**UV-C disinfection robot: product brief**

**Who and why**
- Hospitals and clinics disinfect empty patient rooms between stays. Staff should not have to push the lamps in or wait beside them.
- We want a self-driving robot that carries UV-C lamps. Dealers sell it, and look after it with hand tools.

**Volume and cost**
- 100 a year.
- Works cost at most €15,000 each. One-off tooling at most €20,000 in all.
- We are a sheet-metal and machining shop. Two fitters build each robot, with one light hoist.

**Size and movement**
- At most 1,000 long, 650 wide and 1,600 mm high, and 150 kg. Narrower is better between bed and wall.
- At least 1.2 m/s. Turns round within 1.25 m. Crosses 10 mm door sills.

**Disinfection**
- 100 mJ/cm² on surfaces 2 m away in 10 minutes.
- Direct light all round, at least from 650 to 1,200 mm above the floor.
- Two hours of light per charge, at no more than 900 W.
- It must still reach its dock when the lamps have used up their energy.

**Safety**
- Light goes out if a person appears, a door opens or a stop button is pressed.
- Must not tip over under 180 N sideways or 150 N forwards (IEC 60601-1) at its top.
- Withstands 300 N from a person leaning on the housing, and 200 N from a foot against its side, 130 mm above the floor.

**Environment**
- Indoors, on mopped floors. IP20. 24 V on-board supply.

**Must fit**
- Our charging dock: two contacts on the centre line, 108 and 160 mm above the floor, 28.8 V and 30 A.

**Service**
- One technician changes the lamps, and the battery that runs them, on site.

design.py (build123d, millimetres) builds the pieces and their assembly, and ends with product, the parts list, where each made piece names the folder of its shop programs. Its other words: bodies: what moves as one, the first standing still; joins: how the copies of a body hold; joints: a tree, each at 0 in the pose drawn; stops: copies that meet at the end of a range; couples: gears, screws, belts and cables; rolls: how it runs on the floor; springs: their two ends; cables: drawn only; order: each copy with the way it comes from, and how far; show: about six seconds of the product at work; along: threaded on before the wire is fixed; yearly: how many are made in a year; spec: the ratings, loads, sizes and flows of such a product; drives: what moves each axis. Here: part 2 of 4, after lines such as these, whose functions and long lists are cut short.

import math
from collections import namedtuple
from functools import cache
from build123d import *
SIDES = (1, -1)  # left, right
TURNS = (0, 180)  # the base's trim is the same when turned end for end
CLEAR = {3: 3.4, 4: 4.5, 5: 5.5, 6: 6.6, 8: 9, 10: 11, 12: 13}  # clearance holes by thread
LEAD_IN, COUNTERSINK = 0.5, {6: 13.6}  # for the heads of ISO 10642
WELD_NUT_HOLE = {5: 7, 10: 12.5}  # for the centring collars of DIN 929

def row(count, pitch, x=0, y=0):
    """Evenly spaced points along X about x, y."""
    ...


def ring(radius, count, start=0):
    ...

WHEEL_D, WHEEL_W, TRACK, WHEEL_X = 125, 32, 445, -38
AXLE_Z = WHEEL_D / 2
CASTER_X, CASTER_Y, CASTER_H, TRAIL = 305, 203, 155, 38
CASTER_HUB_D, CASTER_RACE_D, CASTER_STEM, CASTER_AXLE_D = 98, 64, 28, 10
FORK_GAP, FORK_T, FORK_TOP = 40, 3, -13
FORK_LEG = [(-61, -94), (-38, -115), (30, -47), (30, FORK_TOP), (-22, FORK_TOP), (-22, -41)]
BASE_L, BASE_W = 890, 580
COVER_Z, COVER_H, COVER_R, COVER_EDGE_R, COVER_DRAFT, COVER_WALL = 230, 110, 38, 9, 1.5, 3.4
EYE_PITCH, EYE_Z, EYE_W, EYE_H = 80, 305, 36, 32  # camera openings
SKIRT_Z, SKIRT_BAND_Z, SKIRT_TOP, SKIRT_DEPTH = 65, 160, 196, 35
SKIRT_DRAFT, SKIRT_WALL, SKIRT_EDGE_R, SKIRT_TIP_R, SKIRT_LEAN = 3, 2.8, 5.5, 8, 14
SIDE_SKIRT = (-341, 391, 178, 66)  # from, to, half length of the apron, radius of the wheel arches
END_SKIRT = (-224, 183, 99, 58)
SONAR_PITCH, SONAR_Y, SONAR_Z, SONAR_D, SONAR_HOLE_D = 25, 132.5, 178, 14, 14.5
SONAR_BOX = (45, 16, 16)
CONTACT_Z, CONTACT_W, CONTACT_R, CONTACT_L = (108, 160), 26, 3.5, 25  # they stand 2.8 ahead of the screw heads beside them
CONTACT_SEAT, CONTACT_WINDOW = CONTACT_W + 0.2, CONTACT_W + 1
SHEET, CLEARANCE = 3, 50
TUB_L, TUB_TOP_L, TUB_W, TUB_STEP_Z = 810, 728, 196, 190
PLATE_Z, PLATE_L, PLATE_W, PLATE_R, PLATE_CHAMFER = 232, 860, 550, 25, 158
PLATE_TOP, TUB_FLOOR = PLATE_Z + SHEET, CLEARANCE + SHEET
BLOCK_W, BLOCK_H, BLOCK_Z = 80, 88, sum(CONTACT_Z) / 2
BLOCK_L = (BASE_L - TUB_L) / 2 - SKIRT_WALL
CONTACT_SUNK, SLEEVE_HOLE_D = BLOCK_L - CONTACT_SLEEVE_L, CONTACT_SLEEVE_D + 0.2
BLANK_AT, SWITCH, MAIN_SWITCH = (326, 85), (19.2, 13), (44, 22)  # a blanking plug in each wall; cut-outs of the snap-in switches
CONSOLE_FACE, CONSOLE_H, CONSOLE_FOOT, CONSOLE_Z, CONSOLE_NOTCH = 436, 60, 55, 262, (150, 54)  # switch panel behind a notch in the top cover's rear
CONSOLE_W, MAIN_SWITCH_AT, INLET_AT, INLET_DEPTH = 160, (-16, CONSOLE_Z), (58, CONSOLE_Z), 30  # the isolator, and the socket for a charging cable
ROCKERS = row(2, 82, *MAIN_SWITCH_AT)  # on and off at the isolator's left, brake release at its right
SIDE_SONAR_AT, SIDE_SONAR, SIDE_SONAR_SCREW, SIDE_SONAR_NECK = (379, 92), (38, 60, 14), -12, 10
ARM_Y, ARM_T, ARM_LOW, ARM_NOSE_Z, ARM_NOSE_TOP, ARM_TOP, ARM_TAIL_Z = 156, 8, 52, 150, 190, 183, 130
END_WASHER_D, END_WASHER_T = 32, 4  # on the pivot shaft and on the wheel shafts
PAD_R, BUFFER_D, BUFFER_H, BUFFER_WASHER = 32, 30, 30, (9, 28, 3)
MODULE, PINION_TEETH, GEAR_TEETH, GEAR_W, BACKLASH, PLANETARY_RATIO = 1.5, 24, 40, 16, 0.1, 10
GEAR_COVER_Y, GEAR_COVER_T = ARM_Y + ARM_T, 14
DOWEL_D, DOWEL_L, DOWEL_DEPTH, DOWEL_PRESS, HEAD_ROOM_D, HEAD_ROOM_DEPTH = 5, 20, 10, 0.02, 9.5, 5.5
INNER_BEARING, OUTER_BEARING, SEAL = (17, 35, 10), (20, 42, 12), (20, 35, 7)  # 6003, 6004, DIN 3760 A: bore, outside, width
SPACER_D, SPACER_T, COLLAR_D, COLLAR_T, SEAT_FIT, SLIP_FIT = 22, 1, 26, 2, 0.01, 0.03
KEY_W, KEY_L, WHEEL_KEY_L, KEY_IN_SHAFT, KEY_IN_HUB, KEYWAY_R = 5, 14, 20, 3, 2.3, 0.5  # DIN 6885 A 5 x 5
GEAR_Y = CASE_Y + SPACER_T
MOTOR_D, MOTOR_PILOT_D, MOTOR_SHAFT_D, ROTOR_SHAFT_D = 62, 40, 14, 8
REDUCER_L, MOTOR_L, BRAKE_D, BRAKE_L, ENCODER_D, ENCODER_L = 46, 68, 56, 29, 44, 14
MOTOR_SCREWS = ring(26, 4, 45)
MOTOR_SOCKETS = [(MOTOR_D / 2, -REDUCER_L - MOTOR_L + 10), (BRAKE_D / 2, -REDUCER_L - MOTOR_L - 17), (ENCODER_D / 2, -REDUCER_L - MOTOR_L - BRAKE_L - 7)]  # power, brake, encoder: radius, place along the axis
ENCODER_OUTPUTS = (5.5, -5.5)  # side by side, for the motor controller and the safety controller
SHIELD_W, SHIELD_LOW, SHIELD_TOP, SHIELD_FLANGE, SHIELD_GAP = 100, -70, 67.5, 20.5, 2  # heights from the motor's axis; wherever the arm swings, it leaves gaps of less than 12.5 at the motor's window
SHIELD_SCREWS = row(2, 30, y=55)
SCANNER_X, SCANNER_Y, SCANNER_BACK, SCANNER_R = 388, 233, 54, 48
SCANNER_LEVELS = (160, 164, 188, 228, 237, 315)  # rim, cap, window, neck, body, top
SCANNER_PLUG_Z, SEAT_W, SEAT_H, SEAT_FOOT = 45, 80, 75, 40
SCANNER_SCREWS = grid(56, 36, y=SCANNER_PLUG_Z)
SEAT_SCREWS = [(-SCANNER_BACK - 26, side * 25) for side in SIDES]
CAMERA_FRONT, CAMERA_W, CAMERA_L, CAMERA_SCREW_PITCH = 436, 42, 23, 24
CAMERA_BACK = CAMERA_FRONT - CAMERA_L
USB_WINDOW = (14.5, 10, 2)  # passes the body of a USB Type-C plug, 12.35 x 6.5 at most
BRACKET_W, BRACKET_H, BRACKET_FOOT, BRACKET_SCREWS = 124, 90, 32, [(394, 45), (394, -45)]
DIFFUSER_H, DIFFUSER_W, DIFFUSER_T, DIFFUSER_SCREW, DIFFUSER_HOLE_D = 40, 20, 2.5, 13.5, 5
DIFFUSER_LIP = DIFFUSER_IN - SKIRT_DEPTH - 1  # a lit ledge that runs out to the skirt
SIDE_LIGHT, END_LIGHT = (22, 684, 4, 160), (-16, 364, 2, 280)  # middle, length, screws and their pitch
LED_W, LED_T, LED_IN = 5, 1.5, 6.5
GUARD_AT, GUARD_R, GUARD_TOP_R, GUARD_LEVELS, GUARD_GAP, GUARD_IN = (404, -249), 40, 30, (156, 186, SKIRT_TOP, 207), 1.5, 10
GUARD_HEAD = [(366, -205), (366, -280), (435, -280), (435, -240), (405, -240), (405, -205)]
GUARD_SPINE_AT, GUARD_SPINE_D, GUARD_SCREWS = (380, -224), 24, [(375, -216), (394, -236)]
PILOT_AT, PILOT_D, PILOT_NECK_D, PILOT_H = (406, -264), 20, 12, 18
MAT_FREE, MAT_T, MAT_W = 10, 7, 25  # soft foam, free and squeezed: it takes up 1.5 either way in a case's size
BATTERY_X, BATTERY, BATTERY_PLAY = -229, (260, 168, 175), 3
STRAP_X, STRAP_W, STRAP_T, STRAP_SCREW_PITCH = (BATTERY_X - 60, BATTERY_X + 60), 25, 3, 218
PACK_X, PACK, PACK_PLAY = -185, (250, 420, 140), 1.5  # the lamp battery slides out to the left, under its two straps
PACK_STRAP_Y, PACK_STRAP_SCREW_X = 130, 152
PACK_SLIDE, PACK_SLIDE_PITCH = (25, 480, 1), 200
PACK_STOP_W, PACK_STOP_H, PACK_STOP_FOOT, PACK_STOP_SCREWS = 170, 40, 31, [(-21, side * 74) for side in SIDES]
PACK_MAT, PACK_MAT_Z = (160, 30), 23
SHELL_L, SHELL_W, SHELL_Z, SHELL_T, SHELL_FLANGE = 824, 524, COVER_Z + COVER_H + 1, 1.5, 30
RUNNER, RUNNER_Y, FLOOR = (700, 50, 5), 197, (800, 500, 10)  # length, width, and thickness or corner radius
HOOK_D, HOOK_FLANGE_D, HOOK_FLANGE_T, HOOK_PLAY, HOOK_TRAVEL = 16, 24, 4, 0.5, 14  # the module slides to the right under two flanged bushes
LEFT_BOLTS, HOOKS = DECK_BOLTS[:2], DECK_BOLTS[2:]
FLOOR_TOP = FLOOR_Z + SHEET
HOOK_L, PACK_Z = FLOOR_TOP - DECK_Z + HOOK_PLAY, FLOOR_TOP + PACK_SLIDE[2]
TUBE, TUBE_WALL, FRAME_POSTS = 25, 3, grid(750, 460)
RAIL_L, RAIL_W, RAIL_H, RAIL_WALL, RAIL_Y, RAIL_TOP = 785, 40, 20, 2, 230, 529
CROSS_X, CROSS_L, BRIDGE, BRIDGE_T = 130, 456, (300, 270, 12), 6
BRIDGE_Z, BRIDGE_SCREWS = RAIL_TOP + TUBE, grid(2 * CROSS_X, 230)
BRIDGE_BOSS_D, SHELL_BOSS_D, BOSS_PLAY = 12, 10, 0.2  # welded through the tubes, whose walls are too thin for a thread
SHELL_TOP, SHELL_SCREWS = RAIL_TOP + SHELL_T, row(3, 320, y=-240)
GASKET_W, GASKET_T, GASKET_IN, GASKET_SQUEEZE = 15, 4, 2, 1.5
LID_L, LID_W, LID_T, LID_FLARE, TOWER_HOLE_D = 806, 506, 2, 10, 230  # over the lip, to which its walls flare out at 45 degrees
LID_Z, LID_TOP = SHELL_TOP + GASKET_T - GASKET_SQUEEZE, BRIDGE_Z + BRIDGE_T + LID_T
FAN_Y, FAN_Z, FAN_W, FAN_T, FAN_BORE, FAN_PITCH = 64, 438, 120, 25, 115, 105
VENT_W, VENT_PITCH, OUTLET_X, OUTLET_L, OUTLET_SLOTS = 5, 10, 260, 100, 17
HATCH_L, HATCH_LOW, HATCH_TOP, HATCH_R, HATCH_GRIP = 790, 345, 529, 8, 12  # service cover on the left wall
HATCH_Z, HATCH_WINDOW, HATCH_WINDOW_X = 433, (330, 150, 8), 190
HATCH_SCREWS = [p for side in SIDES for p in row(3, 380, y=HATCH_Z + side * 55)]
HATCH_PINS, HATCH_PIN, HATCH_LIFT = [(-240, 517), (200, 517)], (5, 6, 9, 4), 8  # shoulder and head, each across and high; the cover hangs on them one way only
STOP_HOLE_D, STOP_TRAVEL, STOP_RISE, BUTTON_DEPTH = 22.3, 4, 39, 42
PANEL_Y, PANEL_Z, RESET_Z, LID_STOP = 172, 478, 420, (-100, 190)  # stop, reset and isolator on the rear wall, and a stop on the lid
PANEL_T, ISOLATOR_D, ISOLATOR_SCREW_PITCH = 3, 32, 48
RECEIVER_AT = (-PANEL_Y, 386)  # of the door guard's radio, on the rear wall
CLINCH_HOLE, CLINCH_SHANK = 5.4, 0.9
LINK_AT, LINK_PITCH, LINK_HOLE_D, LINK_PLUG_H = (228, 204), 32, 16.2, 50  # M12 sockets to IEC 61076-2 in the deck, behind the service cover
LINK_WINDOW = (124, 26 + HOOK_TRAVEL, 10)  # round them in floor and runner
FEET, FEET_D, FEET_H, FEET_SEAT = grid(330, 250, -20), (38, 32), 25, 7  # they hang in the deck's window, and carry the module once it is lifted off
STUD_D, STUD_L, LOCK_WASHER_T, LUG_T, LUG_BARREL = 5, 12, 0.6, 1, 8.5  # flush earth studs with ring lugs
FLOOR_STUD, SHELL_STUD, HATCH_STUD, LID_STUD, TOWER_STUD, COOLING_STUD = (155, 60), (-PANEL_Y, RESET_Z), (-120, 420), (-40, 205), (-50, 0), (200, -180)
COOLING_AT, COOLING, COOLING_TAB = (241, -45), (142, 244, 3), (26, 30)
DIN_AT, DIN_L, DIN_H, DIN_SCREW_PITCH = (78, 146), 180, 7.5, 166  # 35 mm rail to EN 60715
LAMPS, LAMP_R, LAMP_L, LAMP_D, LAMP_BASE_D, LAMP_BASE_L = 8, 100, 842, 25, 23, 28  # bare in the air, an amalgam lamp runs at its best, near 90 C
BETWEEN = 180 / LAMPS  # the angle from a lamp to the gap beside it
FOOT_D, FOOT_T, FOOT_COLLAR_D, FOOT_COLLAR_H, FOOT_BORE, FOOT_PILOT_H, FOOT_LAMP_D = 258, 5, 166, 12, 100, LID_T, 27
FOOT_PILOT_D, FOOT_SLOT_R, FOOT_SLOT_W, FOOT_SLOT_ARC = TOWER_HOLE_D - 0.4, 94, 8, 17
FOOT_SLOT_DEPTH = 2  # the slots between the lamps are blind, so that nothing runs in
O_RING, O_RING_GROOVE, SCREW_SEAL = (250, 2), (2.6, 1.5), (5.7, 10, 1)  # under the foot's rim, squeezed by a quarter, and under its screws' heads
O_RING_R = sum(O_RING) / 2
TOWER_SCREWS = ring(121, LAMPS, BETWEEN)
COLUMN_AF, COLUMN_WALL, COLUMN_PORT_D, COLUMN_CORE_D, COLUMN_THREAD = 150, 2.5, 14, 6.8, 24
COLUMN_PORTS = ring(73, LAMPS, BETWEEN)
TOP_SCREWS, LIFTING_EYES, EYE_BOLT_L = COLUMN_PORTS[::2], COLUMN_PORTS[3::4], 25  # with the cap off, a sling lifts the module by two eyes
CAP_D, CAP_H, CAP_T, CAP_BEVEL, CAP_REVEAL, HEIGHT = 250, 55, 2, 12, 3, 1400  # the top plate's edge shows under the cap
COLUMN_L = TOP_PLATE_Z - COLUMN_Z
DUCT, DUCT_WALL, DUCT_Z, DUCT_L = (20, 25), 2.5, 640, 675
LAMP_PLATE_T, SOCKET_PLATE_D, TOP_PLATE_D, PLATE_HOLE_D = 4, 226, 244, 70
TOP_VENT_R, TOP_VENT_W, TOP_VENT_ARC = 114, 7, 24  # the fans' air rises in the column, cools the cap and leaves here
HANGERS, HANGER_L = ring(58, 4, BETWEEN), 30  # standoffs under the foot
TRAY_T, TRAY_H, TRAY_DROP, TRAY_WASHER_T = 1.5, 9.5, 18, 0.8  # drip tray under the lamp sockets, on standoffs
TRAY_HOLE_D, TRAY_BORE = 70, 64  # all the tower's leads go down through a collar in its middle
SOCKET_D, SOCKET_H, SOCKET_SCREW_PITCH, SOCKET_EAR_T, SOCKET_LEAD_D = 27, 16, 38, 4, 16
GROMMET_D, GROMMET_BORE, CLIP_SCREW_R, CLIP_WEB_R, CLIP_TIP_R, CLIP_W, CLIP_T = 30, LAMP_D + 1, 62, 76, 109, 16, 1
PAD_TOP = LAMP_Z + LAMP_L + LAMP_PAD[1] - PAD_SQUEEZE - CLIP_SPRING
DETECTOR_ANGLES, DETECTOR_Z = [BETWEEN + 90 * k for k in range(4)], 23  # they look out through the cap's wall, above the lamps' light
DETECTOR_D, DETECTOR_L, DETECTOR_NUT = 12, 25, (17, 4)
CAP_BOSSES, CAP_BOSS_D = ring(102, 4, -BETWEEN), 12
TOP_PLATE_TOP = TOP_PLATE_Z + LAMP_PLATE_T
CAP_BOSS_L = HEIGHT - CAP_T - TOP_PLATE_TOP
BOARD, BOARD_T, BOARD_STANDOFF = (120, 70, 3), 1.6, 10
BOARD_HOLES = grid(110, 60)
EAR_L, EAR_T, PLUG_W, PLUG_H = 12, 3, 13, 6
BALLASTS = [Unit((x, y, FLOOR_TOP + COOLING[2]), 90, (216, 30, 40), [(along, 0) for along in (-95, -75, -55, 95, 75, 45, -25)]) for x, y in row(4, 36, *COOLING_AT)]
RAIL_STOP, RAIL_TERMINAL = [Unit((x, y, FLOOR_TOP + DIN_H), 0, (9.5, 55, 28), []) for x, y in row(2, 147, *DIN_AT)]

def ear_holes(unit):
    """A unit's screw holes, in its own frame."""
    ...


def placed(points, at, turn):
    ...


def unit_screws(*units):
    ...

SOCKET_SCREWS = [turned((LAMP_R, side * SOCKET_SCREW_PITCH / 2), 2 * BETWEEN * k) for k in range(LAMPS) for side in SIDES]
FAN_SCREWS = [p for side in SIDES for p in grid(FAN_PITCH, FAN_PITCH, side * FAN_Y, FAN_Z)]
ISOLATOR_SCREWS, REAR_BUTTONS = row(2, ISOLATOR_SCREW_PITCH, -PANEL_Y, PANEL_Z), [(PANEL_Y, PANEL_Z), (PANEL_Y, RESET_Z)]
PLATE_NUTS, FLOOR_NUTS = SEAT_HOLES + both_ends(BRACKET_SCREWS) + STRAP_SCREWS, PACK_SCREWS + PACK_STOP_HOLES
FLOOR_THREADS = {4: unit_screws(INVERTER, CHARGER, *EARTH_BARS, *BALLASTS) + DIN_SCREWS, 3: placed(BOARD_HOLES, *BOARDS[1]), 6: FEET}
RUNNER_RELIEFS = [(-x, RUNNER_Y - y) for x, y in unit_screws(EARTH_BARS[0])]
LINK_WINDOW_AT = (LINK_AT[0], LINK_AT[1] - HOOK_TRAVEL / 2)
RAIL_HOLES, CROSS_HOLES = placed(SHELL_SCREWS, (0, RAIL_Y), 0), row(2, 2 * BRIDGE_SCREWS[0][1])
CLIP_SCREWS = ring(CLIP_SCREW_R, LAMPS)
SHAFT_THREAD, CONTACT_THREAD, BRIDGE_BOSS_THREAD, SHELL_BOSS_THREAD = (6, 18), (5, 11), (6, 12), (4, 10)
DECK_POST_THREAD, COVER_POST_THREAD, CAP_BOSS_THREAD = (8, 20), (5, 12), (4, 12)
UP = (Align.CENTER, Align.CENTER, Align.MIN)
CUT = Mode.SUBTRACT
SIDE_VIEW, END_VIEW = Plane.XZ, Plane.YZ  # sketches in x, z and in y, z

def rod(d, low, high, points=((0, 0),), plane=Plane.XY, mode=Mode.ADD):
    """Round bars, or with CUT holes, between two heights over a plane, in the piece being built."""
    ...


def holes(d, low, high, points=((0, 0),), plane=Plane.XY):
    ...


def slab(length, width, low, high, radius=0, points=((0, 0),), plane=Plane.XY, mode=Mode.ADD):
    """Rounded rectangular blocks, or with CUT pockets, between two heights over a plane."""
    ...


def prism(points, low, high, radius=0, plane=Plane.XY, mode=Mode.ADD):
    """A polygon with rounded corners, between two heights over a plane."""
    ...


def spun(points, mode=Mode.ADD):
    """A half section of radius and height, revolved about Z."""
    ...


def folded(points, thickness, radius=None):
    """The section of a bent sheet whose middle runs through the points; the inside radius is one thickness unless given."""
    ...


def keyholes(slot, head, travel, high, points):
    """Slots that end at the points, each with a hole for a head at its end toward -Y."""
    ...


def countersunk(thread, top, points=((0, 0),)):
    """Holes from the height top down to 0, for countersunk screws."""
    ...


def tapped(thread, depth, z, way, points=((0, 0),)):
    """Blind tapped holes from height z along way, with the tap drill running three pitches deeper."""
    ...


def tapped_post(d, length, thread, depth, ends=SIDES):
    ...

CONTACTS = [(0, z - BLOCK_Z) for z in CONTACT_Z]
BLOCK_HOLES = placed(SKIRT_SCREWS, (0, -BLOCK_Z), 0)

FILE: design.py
def make_skirt_block():
    """Stands an end skirt off the chassis, and at the front insulates the charging contacts."""
    with BuildPart() as block:
        slab(BLOCK_W, BLOCK_H, 0, BLOCK_L)
        slab(CONTACT_SEAT, CONTACT_SEAT, BLOCK_L - CONTACT_SUNK, BLOCK_L, CONTACT_R, CONTACTS, mode=CUT)
        holes(SLEEVE_HOLE_D, 0, BLOCK_L, CONTACTS)
        holes(CLEAR[4], 0, BLOCK_L, BLOCK_HOLES)
    return block.part


def make_charging_contact():
    with BuildPart() as contact:
        slab(CONTACT_W, CONTACT_W, 0, CONTACT_L, CONTACT_R)
        chamfer(contact.edges().group_by(Axis.Z)[0], LEAD_IN)
        tapped(*CONTACT_THREAD, 0, 1)
    return contact.part


def make_corner_guard():
    """A round bumper and a head that closes the light strip, on a spine that stays almost clear of the scanners' fields."""
    low, shoulder, top, head = GUARD_LEVELS
    skirt_x, skirt_y = BASE_L / 2 - SKIRT_DEPTH - GUARD_GAP, SKIRT_DEPTH - BASE_W / 2 + GUARD_GAP
    with BuildPart() as guard:
        rod(2 * GUARD_R, low, shoulder, [GUARD_AT])
        with Locations((*GUARD_AT, shoulder)):
            Cone(GUARD_R, GUARD_TOP_R, top - shoulder, align=UP)
        slab(GUARD_R * 2, GUARD_R * 2, low, top, 0, [(SIDE_SKIRT[1] + GUARD_GAP - GUARD_R, skirt_y - GUARD_R), (skirt_x + GUARD_R, END_SKIRT[0] - GUARD_GAP + GUARD_R)], mode=CUT)
        rod(GUARD_SPINE_D, low, head, [GUARD_SPINE_AT])
        with BuildSketch(Plane.XY.offset(head)):
            Polygon(*GUARD_HEAD, align=None)
            RectangleRounded(BASE_L - 2 * GUARD_IN, BASE_W - 2 * GUARD_IN, COVER_R - GUARD_IN, mode=Mode.INTERSECT)
        extrude(amount=PLATE_Z - head, dir=(0, 0, 1))
        slab(PILOT_D + 12, 3 * PILOT_D, head, PLATE_Z, 12, [(PILOT_AT[0], PILOT_AT[1] - 0.8 * PILOT_D)], mode=CUT)  # niche for the pilot lamp
        holes(32, low, shoulder, [(GUARD_AT[0] + 10, GUARD_AT[1] - 2)])  # hollow underneath
        holes(5, PLATE_Z - 10, PLATE_Z, GUARD_SCREWS)  # for M4 heat-set inserts
    return guard.part


def diffuser_section():
    """X inward from the lit face, Y up to the chassis plate at 0."""
    half = DIFFUSER_T / 2
    return folded([(DIFFUSER_W, -half), (half, -half), (half, half - DIFFUSER_H), (-DIFFUSER_LIP, half - DIFFUSER_H)], DIFFUSER_T, 1.5)


def diffuser_holes(light):
    return row(*light[2:], y=DIFFUSER_SCREW)


def diffuser(light):
    with BuildPart() as strip:
        extrude(END_VIEW * diffuser_section(), light[1] / 2, both=True)
        holes(DIFFUSER_HOLE_D, -DIFFUSER_T, 0, diffuser_holes(light))
    return strip.part


def make_side_diffuser():
    return diffuser(SIDE_LIGHT)


def make_end_diffuser():
    return diffuser(END_LIGHT)


# Brackets and straps: laser-cut steel, bent and zinc plated

def angle_bracket(face, foot, high, width):
    """An upright whose face looks along +X at x = face, on a foot that runs back from it."""
    x = face - SHEET / 2
    extrude(SIDE_VIEW * folded([(face - foot, SHEET / 2), (x, SHEET / 2), (x, high)], SHEET), width / 2, both=True)


def make_scanner_seat():
    """The scan plane is levelled with shim foil under the foot."""
    with BuildPart() as seat:
        angle_bracket(-SCANNER_BACK, SEAT_FOOT, SEAT_H, SEAT_W)
        holes(CLEAR[5], 0, SHEET, SEAT_SCREWS)
        holes(CLEAR[5], -SCANNER_BACK - SHEET, -SCANNER_BACK, SCANNER_SCREWS, END_VIEW)
        holes(16, -SCANNER_BACK - SHEET, -SCANNER_BACK, [(0, SCANNER_PLUG_Z)], END_VIEW)
    return seat.part


CAMERA_SCREWS = [p for side in SIDES for p in row(2, CAMERA_SCREW_PITCH, side * EYE_PITCH / 2, EYE_Z - PLATE_TOP)]


def make_camera_bracket():
    with BuildPart() as bracket:
        angle_bracket(CAMERA_BACK, BRACKET_FOOT, BRACKET_H, BRACKET_W)
        holes(CLEAR[5], 0, SHEET, BRACKET_SCREWS)
        holes(CLEAR[3], CAMERA_BACK - SHEET, CAMERA_BACK, CAMERA_SCREWS, END_VIEW)
        slab(*USB_WINDOW[:2], CAMERA_BACK - SHEET, CAMERA_BACK, USB_WINDOW[2], row(2, EYE_PITCH, y=EYE_Z - PLATE_TOP), END_VIEW, CUT)
    return bracket.part


def make_switch_panel():
    """It stands turned end for end."""
    with BuildPart() as panel:
        angle_bracket(CONSOLE_FACE, CONSOLE_FOOT, CONSOLE_H, CONSOLE_W)
        holes(CLEAR[5], 0, SHEET, BRACKET_SCREWS)
        for size, points in ((SWITCH, ROCKERS), (MAIN_SWITCH, [MAIN_SWITCH_AT])):
            slab(*size, CONSOLE_FACE - SHEET, CONSOLE_FACE, 0, placed(points, (0, -PLATE_TOP), 0), END_VIEW, CUT)
        holes(STOP_HOLE_D, CONSOLE_FACE - SHEET, CONSOLE_FACE, placed([INLET_AT], (0, -PLATE_TOP), 0), END_VIEW)
    return panel.part


def make_motor_shield():
    """Drawn about the motor's axis, with the arm's inner face at z = 0, Y up and Z outward."""
    half = SHEET / 2
    wall, top = TUB_W / 2 + SHIELD_GAP + half - ARM_Y, SHIELD_TOP - half
    with BuildPart() as shield:
        extrude(END_VIEW * folded([(SHIELD_LOW, wall), (top, wall), (top, -half), (SHIELD_TOP - SHIELD_FLANGE, -half)], SHEET), SHIELD_W / 2, both=True)
        holes(MOTOR_D + 0.6, wall - half, wall + half)
        holes(4, -SHEET, 0, SHIELD_SCREWS)
    return shield.part


def make_battery_strap():
    with BuildPart() as strap:
        slab(STRAP_W, STRAP_SCREW_PITCH + 18, 0, STRAP_T, 4)
        holes(CLEAR[5], 0, STRAP_T, [(0, side * STRAP_SCREW_PITCH / 2) for side in SIDES])
    return strap.part


def make_pack_strap():
    half = STRAP_T / 2
    x, foot, high = PACK[0] / 2 + PACK_PLAY + half, PACK_STRAP_SCREW_X + 10, PACK_SLIDE[2] + PACK[2] + PACK_PLAY + half
    with BuildPart() as strap:
        extrude(SIDE_VIEW * folded([(-foot, half), (-x, half), (-x, high), (x, high), (x, half), (foot, half)], STRAP_T), STRAP_W / 2, both=True)
        holes(CLEAR[5], 0, STRAP_T, row(2, 2 * PACK_STRAP_SCREW_X))
    return strap.part


def make_pack_stop():
    """Two of them clamp the lamp battery end to end between foam mats; the left one comes off to let it out."""
    with BuildPart() as stop:
        angle_bracket(0, PACK_STOP_FOOT, PACK_STOP_H, PACK_STOP_W)
        holes(CLEAR[5], 0, SHEET, PACK_STOP_SCREWS)
    return stop.part


def make_battery_mat():
    length, width = BATTERY[0] - 4, BATTERY[1] - 4
    with BuildPart() as mat:
        slab(length, width, 0, MAT_FREE, 8)
        slab(length - 2 * MAT_W, width - 2 * MAT_W, 0, MAT_FREE, 8, mode=CUT)
    return mat.part


def make_pack_mat():
    with BuildPart() as mat:
        slab(*PACK_MAT, 0, MAT_FREE, 4)
    return mat.part


# Module frame: steel sheet and tube, welded and powder coated

def hook_slots(high, points):
    keyholes(HOOK_D + HOOK_PLAY, HOOK_FLANGE_D + 2 * HOOK_PLAY, HOOK_TRAVEL, high, points)


def make_module_floor():
    with BuildPart() as floor:
        slab(*FLOOR[:2], 0, SHEET, FLOOR[2])
        holes(CLEAR[10], 0, SHEET, LEFT_BOLTS)
        hook_slots(SHEET, HOOKS)
        slab(*LINK_WINDOW[:2], 0, SHEET, LINK_WINDOW[2], [LINK_WINDOW_AT], mode=CUT)
        holes(8.5, 0, SHEET, FRAME_POSTS)  # vent the posts
        holes(WELD_NUT_HOLE[5], 0, SHEET, FLOOR_NUTS)
        holes(STUD_D, 0, SHEET, [FLOOR_STUD])
        for size, points in FLOOR_THREADS.items():
            holes(size, 0, SHEET, points)
    return floor.part


def make_runner():
    """Drawn as the right one; the left one is the same turned end for end."""
    with BuildPart() as runner:
        slab(*RUNNER[:2], 0, RUNNER[2], 5)
        hook_slots(RUNNER[2], placed(HOOKS, (0, RUNNER_Y), 0))
        slab(*LINK_WINDOW[:2], 0, RUNNER[2], LINK_WINDOW[2], placed([LINK_WINDOW_AT], (0, RUNNER_Y), 180), mode=CUT)
        holes(6, 0, RUNNER[2], RUNNER_RELIEFS)  # room for the tips of the screws above
    return runner.part


def make_hook_bush():
    with BuildPart() as bush:
        neck, flange, top = HOOK_D / 2, HOOK_FLANGE_D / 2, HOOK_L + HOOK_FLANGE_T
        spun([(0, 0), (neck, 0), (neck, HOOK_L), (flange - 1, HOOK_L), (flange, HOOK_L + 1), (flange, top), (0, top)])
        holes(CLEAR[10], 0, top)
    return bush.part


def box_tube(width, high, wall, length, plane=END_VIEW):
    slab(width, high, -length / 2, length / 2, 1.5 * wall, plane=plane)
    slab(width - 2 * wall, high - 2 * wall, -length / 2, length / 2, wall / 2, plane=plane, mode=CUT)


POST_L = RAIL_TOP - RAIL_H - FLOOR_TOP


def make_frame_post():
    with BuildPart() as post:
        box_tube(TUBE, TUBE, TUBE_WALL, POST_L)
    return post.part


def make_frame_rail():
    with BuildPart() as rail:
        box_tube(RAIL_W, RAIL_H, RAIL_WALL, RAIL_L)
        holes(SHELL_BOSS_D + BOSS_PLAY, -RAIL_H, RAIL_H, RAIL_HOLES)
    return rail.part


def make_cross_tube():
    with BuildPart() as tube:
        box_tube(TUBE, TUBE, TUBE_WALL, CROSS_L)
        holes(BRIDGE_BOSS_D + BOSS_PLAY, -TUBE, TUBE, CROSS_HOLES)
    return tube.part


def make_shell_boss():
    return tapped_post(SHELL_BOSS_D, RAIL_H, *SHELL_BOSS_THREAD, ends=[1])


def make_bridge_boss():
    return tapped_post(BRIDGE_BOSS_D, TUBE, *BRIDGE_BOSS_THREAD, ends=[1])


def make_bridge_plate():
    with BuildPart() as plate:
        slab(*BRIDGE[:2], 0, BRIDGE_T, BRIDGE[2])
        holes(TOWER_HOLE_D, 0, BRIDGE_T)
        holes(5, 0, BRIDGE_T, TOWER_SCREWS)
        countersunk(6, BRIDGE_T, BRIDGE_SCREWS)
    return plate.part


def make_cooling_plate():
    back = [-v for v in COOLING_AT]
    stud = placed([COOLING_STUD], back, 0)
    with BuildPart() as plate:
        slab(*COOLING[:2], 0, COOLING[2])
        slab(*COOLING_TAB, 0, COOLING[2], 0, stud)  # for its earth stud
        fillet(plate.edges().filter_by(Axis.Z), 5)
        holes(CLEAR[4], 0, COOLING[2], placed(unit_screws(*BALLASTS), back, 0))
        holes(STUD_D, 0, COOLING[2], stud)
    return plate.part


# Shell and lid: folded aluminium, powder coated white

def shell_flange(length, distance):
    """The mitred top flange of a wall that stands at y = -distance."""
    y, z, bend = SHELL_T / 2 - distance, SHELL_TOP - SHELL_T / 2, 2 * SHELL_T
    x, inner = length / 2 - bend - 0.5, SHELL_FLANGE - distance
    with BuildPart() as flange:
        extrude(END_VIEW * folded([(y, z - 2 * bend), (y, z), (inner, z)], SHELL_T), x, both=True)
        for side in SIDES:
            prism([(side * x, bend - distance), (side * x, inner), (side * (x - SHELL_FLANGE + bend), inner)], RAIL_TOP - 1, SHELL_TOP + 1, mode=CUT)
    return flange.part


def make_front_shell():
    """The right and the front wall."""
    x, y = (SHELL_L - SHELL_T) / 2, (SHELL_W - SHELL_T) / 2
    with BuildPart() as shell:
        extrude(Plane.XY.offset(SHELL_Z) * folded([(-SHELL_L / 2, -y), (x, -y), (x, SHELL_W / 2 - SHELL_T)], SHELL_T), SHELL_TOP - 2 * SHELL_T - SHELL_Z, dir=(0, 0, 1))
        add(shell_flange(SHELL_L, SHELL_W / 2))
        add(shell_flange(SHELL_W, SHELL_L / 2), rotation=(0, 0, 90))
        holes(CLEAR[4], RAIL_TOP, SHELL_TOP, SHELL_SCREWS)
    return shell.part


def make_rear_shell():
    """The left wall with a service opening to each bay, and the rear wall with the air intakes and the panel parts; it stands turned end for end."""
    inner, outer, long_wall = SHELL_L / 2 - 5, SHELL_L / 2, SIDE_VIEW.offset(SHELL_W / 2)
    with BuildPart() as shell:
        add(make_front_shell())
        with BuildSketch(END_VIEW.offset(inner)):  # intake grilles over the fans
            for x, _ in row(11, VENT_PITCH):
                with Locations(*row(2, 2 * FAN_Y, x, FAN_Z)):
                    SlotOverall(round(2 * math.sqrt((FAN_BORE / 2 - 2) ** 2 - x * x)), VENT_W, rotation=90)
        extrude(amount=outer - inner, mode=CUT)
        slab(*HATCH_WINDOW[:2], -SHELL_T, 0, HATCH_WINDOW[2], row(2, 2 * HATCH_WINDOW_X, y=HATCH_Z), long_wall, CUT)
        holes(CLINCH_HOLE, -SHELL_T, 0, HATCH_SCREWS + HATCH_PINS, long_wall)
        holes(CLEAR[5] + 0.3, inner, outer, FAN_SCREWS, END_VIEW)
        holes(STOP_HOLE_D, inner, outer, [*REAR_BUTTONS, RECEIVER_AT], END_VIEW)
        holes(ISOLATOR_D + 0.5, inner, outer, [(-PANEL_Y, PANEL_Z)], END_VIEW)
        holes(CLINCH_HOLE, inner, outer, ISOLATOR_SCREWS, END_VIEW)
        holes(STUD_D, inner, outer, [SHELL_STUD], END_VIEW)
    return shell.part


def make_service_cover():
    """Behind it are the lamp battery, the breaker, the fuse, the ballasts, the board, the links to the base and the two bolts that hold the module."""
    half, (pin_d, _, head_d, _) = SHELL_T / 2, HATCH_PIN
    with BuildPart() as cover:
        extrude(END_VIEW * folded([(HATCH_LOW, half), (HATCH_TOP - half, half), (HATCH_TOP - half, HATCH_GRIP)], SHELL_T), HATCH_L / 2, both=True)
        fillet(cover.edges().filter_by(Axis.Z).group_by(Axis.Y)[0], HATCH_R)
        with BuildSketch():  # air outlet of the front bay
            with Locations(*row(OUTLET_SLOTS, VENT_PITCH, -OUTLET_X, HATCH_Z)):
                SlotOverall(OUTLET_L, VENT_W, rotation=90)
        extrude(amount=SHELL_T, mode=CUT)
        keyholes(pin_d + 0.5, head_d + 1, HATCH_LIFT, SHELL_T, HATCH_PINS)
        holes(CLEAR[4], 0, SHELL_T, HATCH_SCREWS)
        holes(STUD_D, 0, SHELL_T, [HATCH_STUD])
    return cover.part


def lid_side(length, distance):
    """Wall and flare of the side whose lip is at y = distance, each mitred square to the sheet so that it meets its neighbours."""
    lip = Vector(distance, LID_Z + LID_T / 2 * math.sqrt(0.5))
    heel, knee = lip + Vector(-LID_FLARE, LID_FLARE), Vector(distance - LID_FLARE, LID_TOP - LID_T / 2)
    upper, lower = (1.5 * LID_T * math.tan(math.radians(angle / 2)) for angle in (90, 45))  # what each bend takes from its flats
    longer = length / 2 - distance
    reach = longer + knee.X - upper
    with BuildPart() as side:
        extrude(END_VIEW * folded([knee - Vector(10, 0), knee, heel, lip], LID_T), length / 2, both=True)
        for start, end, before, after, back in ((knee, heel, upper, lower, 10), (heel, lip, lower, -1, 3)):
            way = (end - start).normalized()
            root, run = start + way * before, (end - start).length - before - after
            inside = longer + root.X + way.Y * LID_T / 2 - 0.2
            mitre = [(reach, -back), (reach, 0), (inside, 0), (inside + run * way.X, run), (length, run), (length, -back)]
            for hand in SIDES:
                prism([(hand * x, y) for x, y in mitre], -2 * back, back, 0, Plane((0, root.X, root.Y), (1, 0, 0), (0, -way.Y, way.X)), CUT)
            reach = inside + run * way.X
    return side.part


def make_lid():
    with BuildPart() as lid:
        slab(LID_L - 2 * LID_FLARE - 10, LID_W - 2 * LID_FLARE - 10, LID_TOP - LID_T, LID_TOP)
        for angle in TURNS:  # the corner seams stay open where the maker fills and grinds them
            add(lid_side(LID_L, LID_W / 2), rotation=(0, 0, angle))
            add(lid_side(LID_W, LID_L / 2), rotation=(0, 0, angle + 90))
        holes(TOWER_HOLE_D, LID_Z, LID_TOP)
        holes(CLEAR[5], LID_Z, LID_TOP, TOWER_SCREWS)
        holes(STUD_D, LID_TOP - LID_T, LID_TOP, [LID_STUD])
        holes(STOP_HOLE_D, LID_TOP - LID_T, LID_TOP, [LID_STOP])
    return lid.part


def gasket(length):
    with BuildPart() as strip:
        slab(length, GASKET_W, 0, GASKET_T)
    return strip.part


def make_long_gasket():
    return gasket(SHELL_L - 2 * GASKET_IN)


def make_short_gasket():
    return gasket(SHELL_W - 2 * GASKET_IN - 2 * GASKET_W)


# Lamp tower: aluminium

def arc_slots(radius, width, arc, angles):
    with BuildSketch() as slots:
        for angle in angles:
            SlotArc(CenterArc((0, 0), radius, angle - arc / 2, arc), width)
    return slots.sketch


def foot_slots(count=LAMPS):
    return arc_slots(FOOT_SLOT_R, FOOT_SLOT_W, FOOT_SLOT_ARC, [(2 * k + 1) * BETWEEN for k in range(count)])

def make_tower_foot():
    top = FOOT_T + FOOT_COLLAR_H
    pilot, rim, collar, bore = FOOT_PILOT_D / 2, FOOT_D / 2, FOOT_COLLAR_D / 2, FOOT_BORE / 2
    with BuildPart() as foot:
        spun([(bore, -FOOT_PILOT_H), (pilot - LEAD_IN, -FOOT_PILOT_H), (pilot, LEAD_IN - FOOT_PILOT_H), (pilot, 0), (rim, 0), (rim, FOOT_T - 1), (rim - 1, FOOT_T),
              (collar, FOOT_T), (collar, top - 1), (collar - 1, top), (bore, top)])
        holes(FOOT_LAMP_D, -FOOT_PILOT_H, FOOT_T, ring(LAMP_R, LAMPS))
        extrude(Plane.XY.offset(FOOT_T) * foot_slots(), FOOT_SLOT_DEPTH, dir=(0, 0, -1), mode=CUT)
        with BuildSketch(Plane.XZ):
            with Locations((O_RING_R, O_RING_GROOVE[1] / 2)):
                Rectangle(*O_RING_GROOVE)
        revolve(axis=Axis.Z, mode=CUT)
        holes(CLEAR[5], 0, FOOT_T, TOWER_SCREWS)
        holes(CLEAR[8], -FOOT_PILOT_H, top, COLUMN_PORTS)
        holes(4, -FOOT_PILOT_H, top, HANGERS)
    return foot.part


def column_section():
    """A hollow octagon with a flat behind each lamp and a screw port in each corner."""
    with BuildSketch() as section:
        RegularPolygon(COLUMN_AF / 2, LAMPS, major_radius=False, rotation=BETWEEN)
        fillet(section.vertices(), 3)
        RegularPolygon(COLUMN_AF / 2 - COLUMN_WALL, LAMPS, major_radius=False, rotation=BETWEEN, mode=CUT)
        with Locations(*COLUMN_PORTS):
            Circle(COLUMN_PORT_D / 2)
        fillet(section.face().inner_wires()[0].vertices(), 1.5)
        with Locations(*COLUMN_PORTS):
            Circle(COLUMN_CORE_D / 2, mode=CUT)
    return section.sketch


def make_column():
    with BuildPart() as column:
        extrude(column_section(), COLUMN_L)
        holes(8, 0, COLUMN_THREAD, COLUMN_PORTS)
        holes(8, COLUMN_L - COLUMN_THREAD, COLUMN_L, TOP_SCREWS + LIFTING_EYES)
    return column.part


def make_cable_duct():
    with BuildPart() as duct:
        box_tube(*DUCT, DUCT_WALL, DUCT_L, Plane.XY)
    return duct.part


def make_socket_plate():
    with BuildPart() as plate:
        rod(SOCKET_PLATE_D, 0, LAMP_PLATE_T)
        holes(PLATE_HOLE_D, 0, LAMP_PLATE_T)
        holes(SOCKET_LEAD_D, 0, LAMP_PLATE_T, ring(LAMP_R, LAMPS))
        extrude(foot_slots(), LAMP_PLATE_T, mode=CUT)  # drops run off here into the tray
        holes(CLEAR[4], 0, LAMP_PLATE_T, HANGERS)
        holes(3, 0, LAMP_PLATE_T, SOCKET_SCREWS)
        holes(STUD_D, 0, LAMP_PLATE_T, [TOWER_STUD])
    return plate.part


def tray_section():
    """The drip tray's wall, from the axis to the rim."""
    r, half = (SOCKET_PLATE_D - TRAY_T) / 2, TRAY_T / 2
    return folded([(0, half), (r, half), (r, TRAY_H)], TRAY_T, 2 * TRAY_T)


def make_drip_tray():
    """The foot is sealed; this catches the drops that get in while a lamp is out, and the fans' air dries them."""
    with BuildPart() as tray:
        revolve(SIDE_VIEW * tray_section(), Axis.Z)
        holes(TRAY_HOLE_D, 0, TRAY_T)
        holes(CLEAR[4], 0, TRAY_T, HANGERS)
    return tray.part


def make_top_plate():
    with BuildPart() as plate:
        rod(TOP_PLATE_D, 0, LAMP_PLATE_T)
        holes(PLATE_HOLE_D, 0, LAMP_PLATE_T)
        holes(GROMMET_D, 0, LAMP_PLATE_T, ring(LAMP_R, LAMPS))
        extrude(arc_slots(TOP_VENT_R, TOP_VENT_W, TOP_VENT_ARC, [angle - 2 * BETWEEN for angle in DETECTOR_ANGLES]), LAMP_PLATE_T, mode=CUT)
        holes(CLEAR[8], 0, LAMP_PLATE_T, TOP_SCREWS + LIFTING_EYES)
        holes(CLEAR[4], 0, LAMP_PLATE_T, CAP_BOSSES)
        holes(4, 0, LAMP_PLATE_T, CLIP_SCREWS)
    return plate.part


def make_lamp_clip():
    low, high = CLIP_T / 2, PAD_TOP - TOP_PLATE_TOP + CLIP_T / 2
    with BuildPart() as clip:
        extrude(SIDE_VIEW * folded([(CLIP_SCREW_R - 8, low), (CLIP_WEB_R, low), (CLIP_WEB_R, high), (CLIP_TIP_R, high)], CLIP_T), CLIP_W / 2, both=True)
        holes(CLEAR[4], 0, CLIP_T, [(CLIP_SCREW_R, 0)])
    return clip.part


def cap_section():
    """The cap's wall, from the axis to the rim."""
    r, top, bevel = (CAP_D - CAP_T) / 2, CAP_H - CAP_T / 2, CAP_BEVEL - 0.3 * CAP_T
    return folded([(0, top), (r - bevel, top), (r, top - bevel), (r, 0)], CAP_T, 2 * CAP_T)


DETECTOR_SEATS = [END_VIEW.rotated((0, 0, angle)).offset(CAP_D / 2) for angle in DETECTOR_ANGLES]


def make_cap():
    with BuildPart() as cap:
        revolve(SIDE_VIEW * cap_section(), Axis.Z)
        for seat in DETECTOR_SEATS:
            holes(DETECTOR_D + 0.3, -2 * CAP_T, 0, [(0, DETECTOR_Z)], seat)
    return cap.part


def make_cap_boss():
    return tapped_post(CAP_BOSS_D, CAP_BOSS_L, *CAP_BOSS_THREAD, ends=[1])


def make_control_board():
    with BuildPart() as board:
        slab(*BOARD[:2], 0, BOARD_T, BOARD[2])
        holes(3.2, 0, BOARD_T, BOARD_HOLES)
    return board.part


# Standard parts

def hex_socket(across, top, depth):
    with BuildSketch(Plane.XY.offset(top)) as socket:
        RegularPolygon(across / 2, 6, major_radius=False)
    extrude(socket.sketch, -depth, mode=CUT)


def hexagon(across, low, high):
    with BuildSketch(Plane.XY.offset(low)) as outline:
        RegularPolygon(across / 2, 6, major_radius=False)
    extrude(outline.sketch, high - low)


@cache
def cap_screw(d, length):
    head, key = {3: (5.5, 2.5), 4: (7, 3), 5: (8.5, 4), 6: (10, 5), 8: (13, 6), 10: (16, 8)}[d]
    with BuildPart() as screw:
        rod(head, 0, d)
        rod(d, -length, 0)
        hex_socket(key, d, d / 2)
    return screw.part


@cache
def button_screw(d, length):
    head, key = {4: (7.6, 2.5), 5: (9.5, 3), 8: (14, 5)}[d]
    with BuildPart() as screw:
        spun([(0, -length), (d / 2, -length), (d / 2, 0), (head / 2, 0), (head / 2, 0.1 * d), (0.4 * head, 0.35 * d), (0.22 * head, 0.55 * d), (0, 0.55 * d)])
        hex_socket(key, 0.55 * d, 0.3 * d)
    return screw.part


@cache
def sunk_screw(d, length):
    with BuildPart() as screw:
        spun([(0, -length), (d / 2, -length), (d / 2, -0.62 * d), (1.12 * d, 0), (0, 0)])
        hex_socket(2 * d / 3, 0, 0.4 * d)
    return screw.part


def tapping_screw(d, length):
    high = 0.73 * d
    with BuildPart() as screw:
        spun([(0, -length), (0.1 * d, -length), (d / 2, high - length), (d / 2, 0), (d, 0), (d, 0.6 * high), (0.64 * d, high), (0, high)])
        slab(0.9 * d, 0.2 * d, high / 2, high, mode=CUT)
        slab(0.2 * d, 0.9 * d, high / 2, high, mode=CUT)
    return screw.part


def nut(d, across, high):
    with BuildPart() as body:
        hexagon(across, 0, high)
        holes(d, 0, high)
    return body.part


def weld_nut(d, across, high):
    with BuildPart() as body:
        hexagon(across, 0, high)
        rod(WELD_NUT_HOLE[d] - 0.1, -0.15 * high, 0)  # centring collar, d11
        holes(d, -high, high)
    return body.part


def make_cover_pin():
    shoulder_d, shoulder_l, head_d, head_h = HATCH_PIN
    with BuildPart() as pin:
        rod(4, -8, 0)
        rod(shoulder_d, 0, shoulder_l)
        rod(head_d, shoulder_l, shoulder_l + head_h)
        hex_socket(2.5, shoulder_l + head_h, 2)
    return pin.part


def lock_nut(d, across, high):
    with BuildPart() as body:
        hexagon(across, 0, high)
        spun([(0, high), (0.47 * across, high), (0.4 * across, high + 0.3 * d), (0, high + 0.3 * d)])
        holes(d, 0, 2 * high)
    return body.part


def make_insert():
    with BuildPart() as insert:
        rod(5, -8, 0)
        holes(4, -8, 0)
    return insert.part


def washer(bore, outside, thickness):
    with BuildPart() as body:
        rod(outside, 0, thickness)
        holes(bore, 0, thickness)
    return body.part


def make_end_washer():
    with BuildPart() as body:
        rod(END_WASHER_D, 0, END_WASHER_T)
        countersunk(SHAFT_THREAD[0], END_WASHER_T)
    return body.part


def make_earth_stud():
    with BuildPart() as stud:
        rod(STUD_D, 0, STUD_L)
        chamfer(stud.edges().group_by(Axis.Z)[-1], 0.6)
    return stud.part


def standoff(d, across, length, stud):
    with BuildPart() as body:
        hexagon(across, 0, length)
        rod(d, -stud, 0)
        holes(d, length - min(10, length - 2), length)
    return body.part


def bearing_ring(sizes, outer):
    bore, outside, width = sizes
    split = bore + 0.32 * (outside - bore)
    return washer(split + 0.5, outside, width) if outer else washer(bore, split, width)


def flanged_sleeve(bore, outside, depth, flange, thickness):
    """A sleeve that goes down into a hole from z = 0, with its flange above."""
    with BuildPart() as body:
        rod(flange, 0, thickness)
        rod(outside, -depth, 0)
        holes(bore, -depth, thickness)
    return body.part


def grommet(hole, bore, panel, slit=0):
    """Its flange lies on the panel, and a tapered barb snaps in under it."""
    r, inner = hole / 2, bore / 2
    with BuildPart() as body:
        spun([(inner, -3), (r - 0.5, -3), (r + 0.6, 0), (r, 0), (r, panel), (r + 3.5, panel), (r + 3, panel + 2), (inner + 0.6, panel + 2), (inner, panel + 1)])
        if slit:
            slab(hole, slit, -3, panel + 2, 0, [(r, 0)], mode=CUT)
    return body.part


def make_dowel():
    with BuildPart() as pin:
        rod(DOWEL_D, 0, DOWEL_L)
        chamfer(pin.edges().filter_by(GeomType.CIRCLE), LEAD_IN)
    return pin.part


def key_on(shaft_d, z):
    """A parallel key in its keyway on +X."""
    with BuildSketch(END_VIEW.offset(shaft_d / 2 - KEY_IN_SHAFT)) as outline:
        with Locations((0, z)):
            SlotOverall(KEY_L, KEY_W, rotation=90)
    extrude(outline.sketch, KEY_W)


def parallel_key(length):
    with BuildPart() as key:
        with BuildSketch():
            SlotOverall(length, KEY_W)
        extrude(amount=KEY_W)
        chamfer(key.edges().group_by(Axis.Z)[0] + key.edges().group_by(Axis.Z)[-1], 0.3)
    return key.part


def make_circlip():
    with BuildPart() as clip:
        rod(17.4, 0, 1)
        rod(3.6, 0, 1, row(2, 6.8, y=-8))
        holes(13.4, 0, 1)
        holes(1.7, 0, 1, row(2, 6.8, y=-8.2))
        slab(3.2, 12, 0, 1, 0, [(0, -6)], mode=CUT)
    return clip.part


def make_shaft_seal():
    bore, outside, width = SEAL
    with BuildPart() as seal:
        spun([(outside / 2, 0), (outside / 2, width), (bore / 2 + 0.8, width), (bore / 2, 2), (bore / 2 + 0.8, 0.5), (bore / 2 + 3, 0.5), (bore / 2 + 3, width - 2), (outside / 2 - 1.5, width - 2), (outside / 2 - 1.5, 0)])
    return seal.part


def make_buffer():
    with BuildPart() as buffer:
        rod(BUFFER_D, -BUFFER_H, 0)
        rod(8, 0, 20)
    return buffer.part


def make_rubber_foot():
    with BuildPart() as foot:
        spun([(0, 0), (FEET_D[0] / 2, 0), (FEET_D[1] / 2, -FEET_H), (0, -FEET_H)])
        fillet(foot.edges().group_by(Axis.Z)[0], 2.3)
        holes(6.4, -FEET_H, 0)
        holes(13, -FEET_H, -FEET_SEAT)
        holes(14.6, -FEET_SEAT, 1 - FEET_SEAT)  # a steel washer is moulded in here
    return foot.part


def make_rubber_foot_washer():
    with BuildPart() as body:
        rod(14.6, -FEET_SEAT, 1 - FEET_SEAT)
        holes(6.4, -FEET_SEAT, 0)
    return body.part


def make_eye_bolt():
    with BuildPart() as bolt:
        spun([(0, -EYE_BOLT_L), (3.3, -EYE_BOLT_L), (4, 0.7 - EYE_BOLT_L), (4, 0), (10, 0), (10, 2.7), (2.2, 6), (0, 6)])
        with Locations(Location((0, 0, 18), (90, 0, 0))):
            Torus(14, 4)
    return bolt.part


def make_o_ring():
    with BuildPart() as seal:
        Torus(O_RING_R, O_RING[1] / 2)
    return seal.part


def make_tray_collar():
    """It snaps into the tray, and stands as high as the tray's rim."""
    r, bore = TRAY_HOLE_D / 2, TRAY_BORE / 2
    with BuildPart() as collar:
        spun([(bore, -3), (r - 0.5, -3), (r + 0.6, 0), (r, 0), (r, TRAY_T), (r + 3.5, TRAY_T), (r + 3, TRAY_T + 2), (r, TRAY_T + 2), (r, TRAY_H), (bore + 1, TRAY_H), (bore, TRAY_H - 1)])
    return collar.part


def make_link_socket():
    with BuildPart() as socket:
        hexagon(20, 0, 4)
        rod(16, -15, 0)
        holes(12, -5, 4)
        holes(10, -15, -11)
    return socket.part


def make_link_plug():
    """Drawn screwed home, about its socket's seat."""
    with BuildPart() as plug:
        spun([(0, -4.5), (6, -4.5), (6, 4), (10, 4), (10, 12), (9.5, 12), (9.5, LINK_PLUG_H - 10), (7, LINK_PLUG_H), (0, LINK_PLUG_H)])
        holes(9, LINK_PLUG_H - 4, LINK_PLUG_H)
    return plug.part


def make_toothed_washer():
    with BuildPart() as lock:
        rod(10, 0, LOCK_WASHER_T)
        holes(5.3, 0, LOCK_WASHER_T)
        with PolarLocations(5, 11):
            Box(2.4, 0.8, 2 * LOCK_WASHER_T, mode=CUT)
    return lock.part


def make_ring_lug():
    """A ring with its barrel bent up beside the screw."""
    with BuildPart() as lug:
        rod(10, 0, LUG_T)
        slab(5, 9, 0, LUG_T, 0, [(0, 5)])
        rod(6, 0, 10, [(0, LUG_BARREL)])
        holes(5.3, 0, LUG_T)
        holes(4.6, 4, 10, [(0, LUG_BARREL)])
    return lug.part


# Casters: the origin is the middle of the seat; the wheel trails at -X

CASTER_AXLE = Plane((-TRAIL, 0, AXLE_Z - CASTER_H), (1, 0, 0), (0, -1, 0))


def make_caster_stem():
    r = CASTER_RACE_D / 2
    with BuildPart() as stem:
        spun([(0, CASTER_STEM), (6, CASTER_STEM), (6, 0), (20, 0), (20, -2), (r - 2, -4), (r - 2, -7.8), (7, -7.8), (7, FORK_TOP - FORK_T - 0.2), (11, FORK_TOP - FORK_T - 0.2), (9, FORK_TOP - FORK_T - 3), (0, FORK_TOP - FORK_T - 3)])
    return stem.part


def make_caster_fork():
    y, top = (FORK_GAP + FORK_T) / 2, FORK_TOP - FORK_T / 2
    with BuildPart() as fork:
        extrude(END_VIEW * folded([(-y, -CASTER_H), (-y, top), (y, top), (y, -CASTER_H)], FORK_T), WHEEL_D, both=True)
        prism(FORK_LEG, -FORK_GAP, FORK_GAP, 0, SIDE_VIEW, Mode.INTERSECT)
        rod(CASTER_RACE_D, FORK_TOP, -8)  # ball race
        holes(14.2, FORK_TOP - FORK_T, 0)
        rod(CASTER_AXLE_D, -y, y, plane=CASTER_AXLE)
    return fork.part


def make_caster_nut():
    with BuildPart() as cap:
        hexagon(17, 0, 5)
        rod(13, 5, 7)
    return cap.part


def make_caster_hub():
    r, half, boss, bore = CASTER_HUB_D / 2, WHEEL_W / 2, FORK_GAP / 2 - 0.2, CASTER_AXLE_D / 2 + 0.1
    side = [(bore, boss), (12, boss), (14, half), (r - 8, half - 2), (r - 5, half - 4), (r - 2, half - 1), (r, half - 1)]
    with BuildPart() as hub:
        spun(side + [(x, -z) for x, z in side[::-1]])
    return hub.part


def make_caster_tread():
    with BuildPart() as tread:
        rod(WHEEL_D, -WHEEL_W / 2, WHEEL_W / 2)
        fillet(tread.edges().filter_by(GeomType.CIRCLE), 5)
        holes(CASTER_HUB_D, -WHEEL_W, WHEEL_W)
    return tread.part


# Gear motor: the origin is the middle of the mounting face; the shaft points along +Z

MOTOR_FRONT, MOTOR_REAR = -REDUCER_L, -REDUCER_L - MOTOR_L
BRAKE_REAR = MOTOR_REAR - BRAKE_L
PINION_Z = GEAR_Y - GEAR_COVER_Y


def motor_socket(index, across=(0,)):
    radius, z = MOTOR_SOCKETS[index]
    slab(9, 9, -radius - 1, 5 - radius, 2, [(x, z) for x in across], SIDE_VIEW, CUT)


def make_reducer_housing():
    with BuildPart() as housing:
        rod(MOTOR_D, MOTOR_FRONT, 0)
        rod(MOTOR_PILOT_D - SLIP_FIT, 0, 3)
        holes(17.1, MOTOR_FRONT, 3)
        holes(44, MOTOR_FRONT + 4, -16)
        holes(5, -10, 0, MOTOR_SCREWS)
    return housing.part


def make_reducer_output():
    """Planet carrier and keyed output shaft."""
    groove = PINION_Z + GEAR_W
    with BuildPart() as output:
        rod(43, -27, -16.2)
        rod(17, -16.2, PINION_Z)
        rod(MOTOR_SHAFT_D - 0.02, PINION_Z, groove)
        rod(13.4, groove, groove + 1.1)
        rod(MOTOR_SHAFT_D - 0.02, groove + 1.1, groove + 3)
        key_on(MOTOR_SHAFT_D, PINION_Z + GEAR_W / 2)
    return output.part


def make_reducer_sun():
    with BuildPart() as sun:
        rod(12, MOTOR_FRONT + 2, -27.5)
        holes(ROTOR_SHAFT_D, MOTOR_FRONT + 2, MOTOR_FRONT + 14)
    return sun.part


def make_motor_stator():
    with BuildPart() as stator:
        rod(MOTOR_D, MOTOR_REAR, MOTOR_FRONT)
        holes(33, MOTOR_REAR + 14, MOTOR_FRONT - 8)
        holes(ROTOR_SHAFT_D + 0.06, MOTOR_REAR, MOTOR_FRONT)
        motor_socket(0)
    return stator.part


def make_motor_rotor():
    with BuildPart() as rotor:
        rod(ROTOR_SHAFT_D, BRAKE_REAR - 8, MOTOR_FRONT + 14)
        rod(32, MOTOR_REAR + 14.2, MOTOR_FRONT - 8.2)
    return rotor.part


def make_brake_body():
    with BuildPart() as body:
        rod(BRAKE_D, BRAKE_REAR, MOTOR_REAR)
        holes(44, MOTOR_REAR - 6, MOTOR_REAR)
        holes(ROTOR_SHAFT_D + 2, BRAKE_REAR, MOTOR_REAR)
        motor_socket(1)
    return body.part


def make_encoder_head():
    with BuildPart() as head:
        rod(ENCODER_D, BRAKE_REAR - ENCODER_L, BRAKE_REAR)
        holes(22, BRAKE_REAR - 10, BRAKE_REAR)
        motor_socket(2, ENCODER_OUTPUTS)
    return head.part


# Sensors and lamps of the base

def keyed_socket(points, z, plane=Plane.XY):
    """Raised sockets with a key rib, for latching plugs."""
    slab(PLUG_W, PLUG_W, z, z + PLUG_H, 0, points, plane)
    slab(PLUG_W - 3, PLUG_W - 3, z + 1, z + PLUG_H, 0, points, plane, CUT)
    slab(2, 1, z + 1, z + PLUG_H, 0, [(x + 3, y + PLUG_W / 2 - 2) for x, y in points], plane)


def make_scanner_body():
    """It hangs upside down and looks along +X."""
    *_, low, top = SCANNER_LEVELS
    with BuildPart() as body:
        rod(2 * SCANNER_R, low, top)
        slab(SCANNER_BACK, 2 * SCANNER_R, low, top, 0, [(-SCANNER_BACK / 2, 0)])
        holes(5, -SCANNER_BACK, 9 - SCANNER_BACK, placed(SCANNER_SCREWS, (0, PLATE_TOP), 0), END_VIEW)
        holes(10, -SCANNER_BACK, 6 - SCANNER_BACK, [(0, PLATE_TOP + SCANNER_PLUG_Z)], END_VIEW)
    return body.part


def make_scanner_window():
    _, _, low, neck, top, _ = SCANNER_LEVELS
    with BuildPart() as window:
        spun([(0, low), (46, low), (38, neck), (38, top), (0, top)])
    return window.part


def make_scanner_cap():
    low, rim, top, *_ = SCANNER_LEVELS
    with BuildPart() as cap:
        spun([(0, low), (48, low), (49, low + 1), (49, rim - 1), (46, rim), (47, top), (0, top)])
    return cap.part


def make_camera():
    with BuildPart() as camera:
        slab(CAMERA_W, CAMERA_W, 0, CAMERA_L - 2, 7)
        rod(22, 0, CAMERA_L)
        holes(14, CAMERA_L - 1, CAMERA_L)
        holes(3, 0, 6, row(2, CAMERA_SCREW_PITCH))
        slab(9, 6, 0, 5, 2, mode=CUT)
    return camera.part


def make_sonar():
    """Its face is bonded behind a skirt at z = 0."""
    with BuildPart() as sonar:
        slab(*SONAR_BOX[:2], -SONAR_BOX[2], 0, 2)
        rod(SONAR_D, 0, SKIRT_WALL, row(2, SONAR_PITCH))
        holes(SONAR_D - 3, SKIRT_WALL - 1, SKIRT_WALL, row(2, SONAR_PITCH))
        slab(7, 6, -SONAR_BOX[2], 4 - SONAR_BOX[2], 1, mode=CUT)
    return sonar.part


def make_side_sonar():
    width, high, deep = SIDE_SONAR
    with BuildPart() as sonar:
        slab(width, high, 0, deep, 4)
        holes(22, deep - 2, deep, [(4, 14), (4, -14)])
        rod(17, deep - 2, deep - 0.5, [(4, 14), (4, -14)])
        rod(SIDE_SONAR_NECK, -8, 0)
        holes(6, -8, -4)
        holes(CLEAR[4], 0, deep, [(SIDE_SONAR_SCREW, 0)])
    return sonar.part


def snap_in(cut_out, depth):
    """The bezel and body of a part that snaps into a 3 mm panel from outside."""
    width, high = cut_out
    slab(width + 1.8, high + 2, 0, 2, 1)
    slab(width - 0.2, high - 0.2, -depth, 0)
    prism([(-width / 2 - 0.5, -SHEET), (width / 2 + 0.5, -SHEET), (width / 2 - 0.2, -9), (0.2 - width / 2, -9)], -3, 3, 0, SIDE_VIEW)  # barbs


def rocker(cut_out, depth, sockets):
    width, high = cut_out
    with BuildPart() as switch:
        snap_in(cut_out, depth)
        prism([(3 - width / 2, 2), (width / 2 - 3, 2), (width / 2 - 3, 2 + width / 12)], 1.5 - high / 2, high / 2 - 1.5, 0, SIDE_VIEW)
        slab(7, 7, -depth, 4 - depth, 1, row(sockets, width / 2), mode=CUT)
    return switch.part


def make_blanking_plug():
    with BuildPart() as blank:
        snap_in(SWITCH, 9)
    return blank.part


def make_pilot_lamp():
    with BuildPart() as lamp:
        rod(PILOT_D, -PILOT_H, 0)
        fillet(lamp.edges().group_by(Axis.Z)[0], 8)
        rod(PILOT_NECK_D - 0.1, 0, 14)
        spun([(0, SHEET), (PILOT_NECK_D / 2 + 0.4, SHEET), (PILOT_NECK_D / 2 - 0.1, SHEET + 5), (0, SHEET + 5)])  # snap-in collar
        holes(5, 10, 14)
    return lamp.part


def led_tape(light):
    with BuildPart() as tape:
        slab(light[1] - 10, LED_W, -DIFFUSER_T - LED_T, -DIFFUSER_T, 0, [(0, LED_IN)])
    return tape.part


# Electric units

def cased_unit(unit, fins=0):
    """A case with mounting ears at both ends, and sockets on top."""
    length, width, high = unit.size
    with BuildPart() as case:
        slab(length, width, 0, high, 3)
        slab(length + 2 * EAR_L, width - 8, 0, EAR_T, 3)
        holes(CLEAR[4], 0, EAR_T, ear_holes(unit))
        if fins:
            slab(length - 50, 3, high - 5, high, 0, [(0, y) for y, _ in row(fins, 8, width / 2 - 4 * fins - 4)], mode=CUT)
        keyed_socket(unit.sockets, high)
    return case.part


def rail_unit(unit):
    """A modular unit whose foot snaps behind the lips of the rail."""
    width, depth, high = unit.size
    with BuildPart() as case:
        slab(width, depth, -4, high)
        slab(width, 35.1, -4, 0, mode=CUT)
        for side in SIDES:
            prism([(side * 17.6, -1), (side * 16.9, -1), (side * 17.6, -4)], -width / 2, width / 2, 0, END_VIEW)
        if unit.sockets:
            keyed_socket(unit.sockets, high)
    return case.part


def make_rail_terminal():
    high = RAIL_TERMINAL.size[2]
    with BuildPart() as terminal:
        add(rail_unit(RAIL_TERMINAL))
        holes(5, high - 5, high)
    return terminal.part


def make_din_rail():
    with BuildPart() as rail:
        extrude(END_VIEW * folded([(-17.5, DIN_H - 0.5), (-13, DIN_H - 0.5), (-13, 0.5), (13, 0.5), (13, DIN_H - 0.5), (17.5, DIN_H - 0.5)], 1, 0.8), DIN_L / 2, both=True)
        holes(CLEAR[4], 0, 1, row(2, DIN_SCREW_PITCH))
    return rail.part
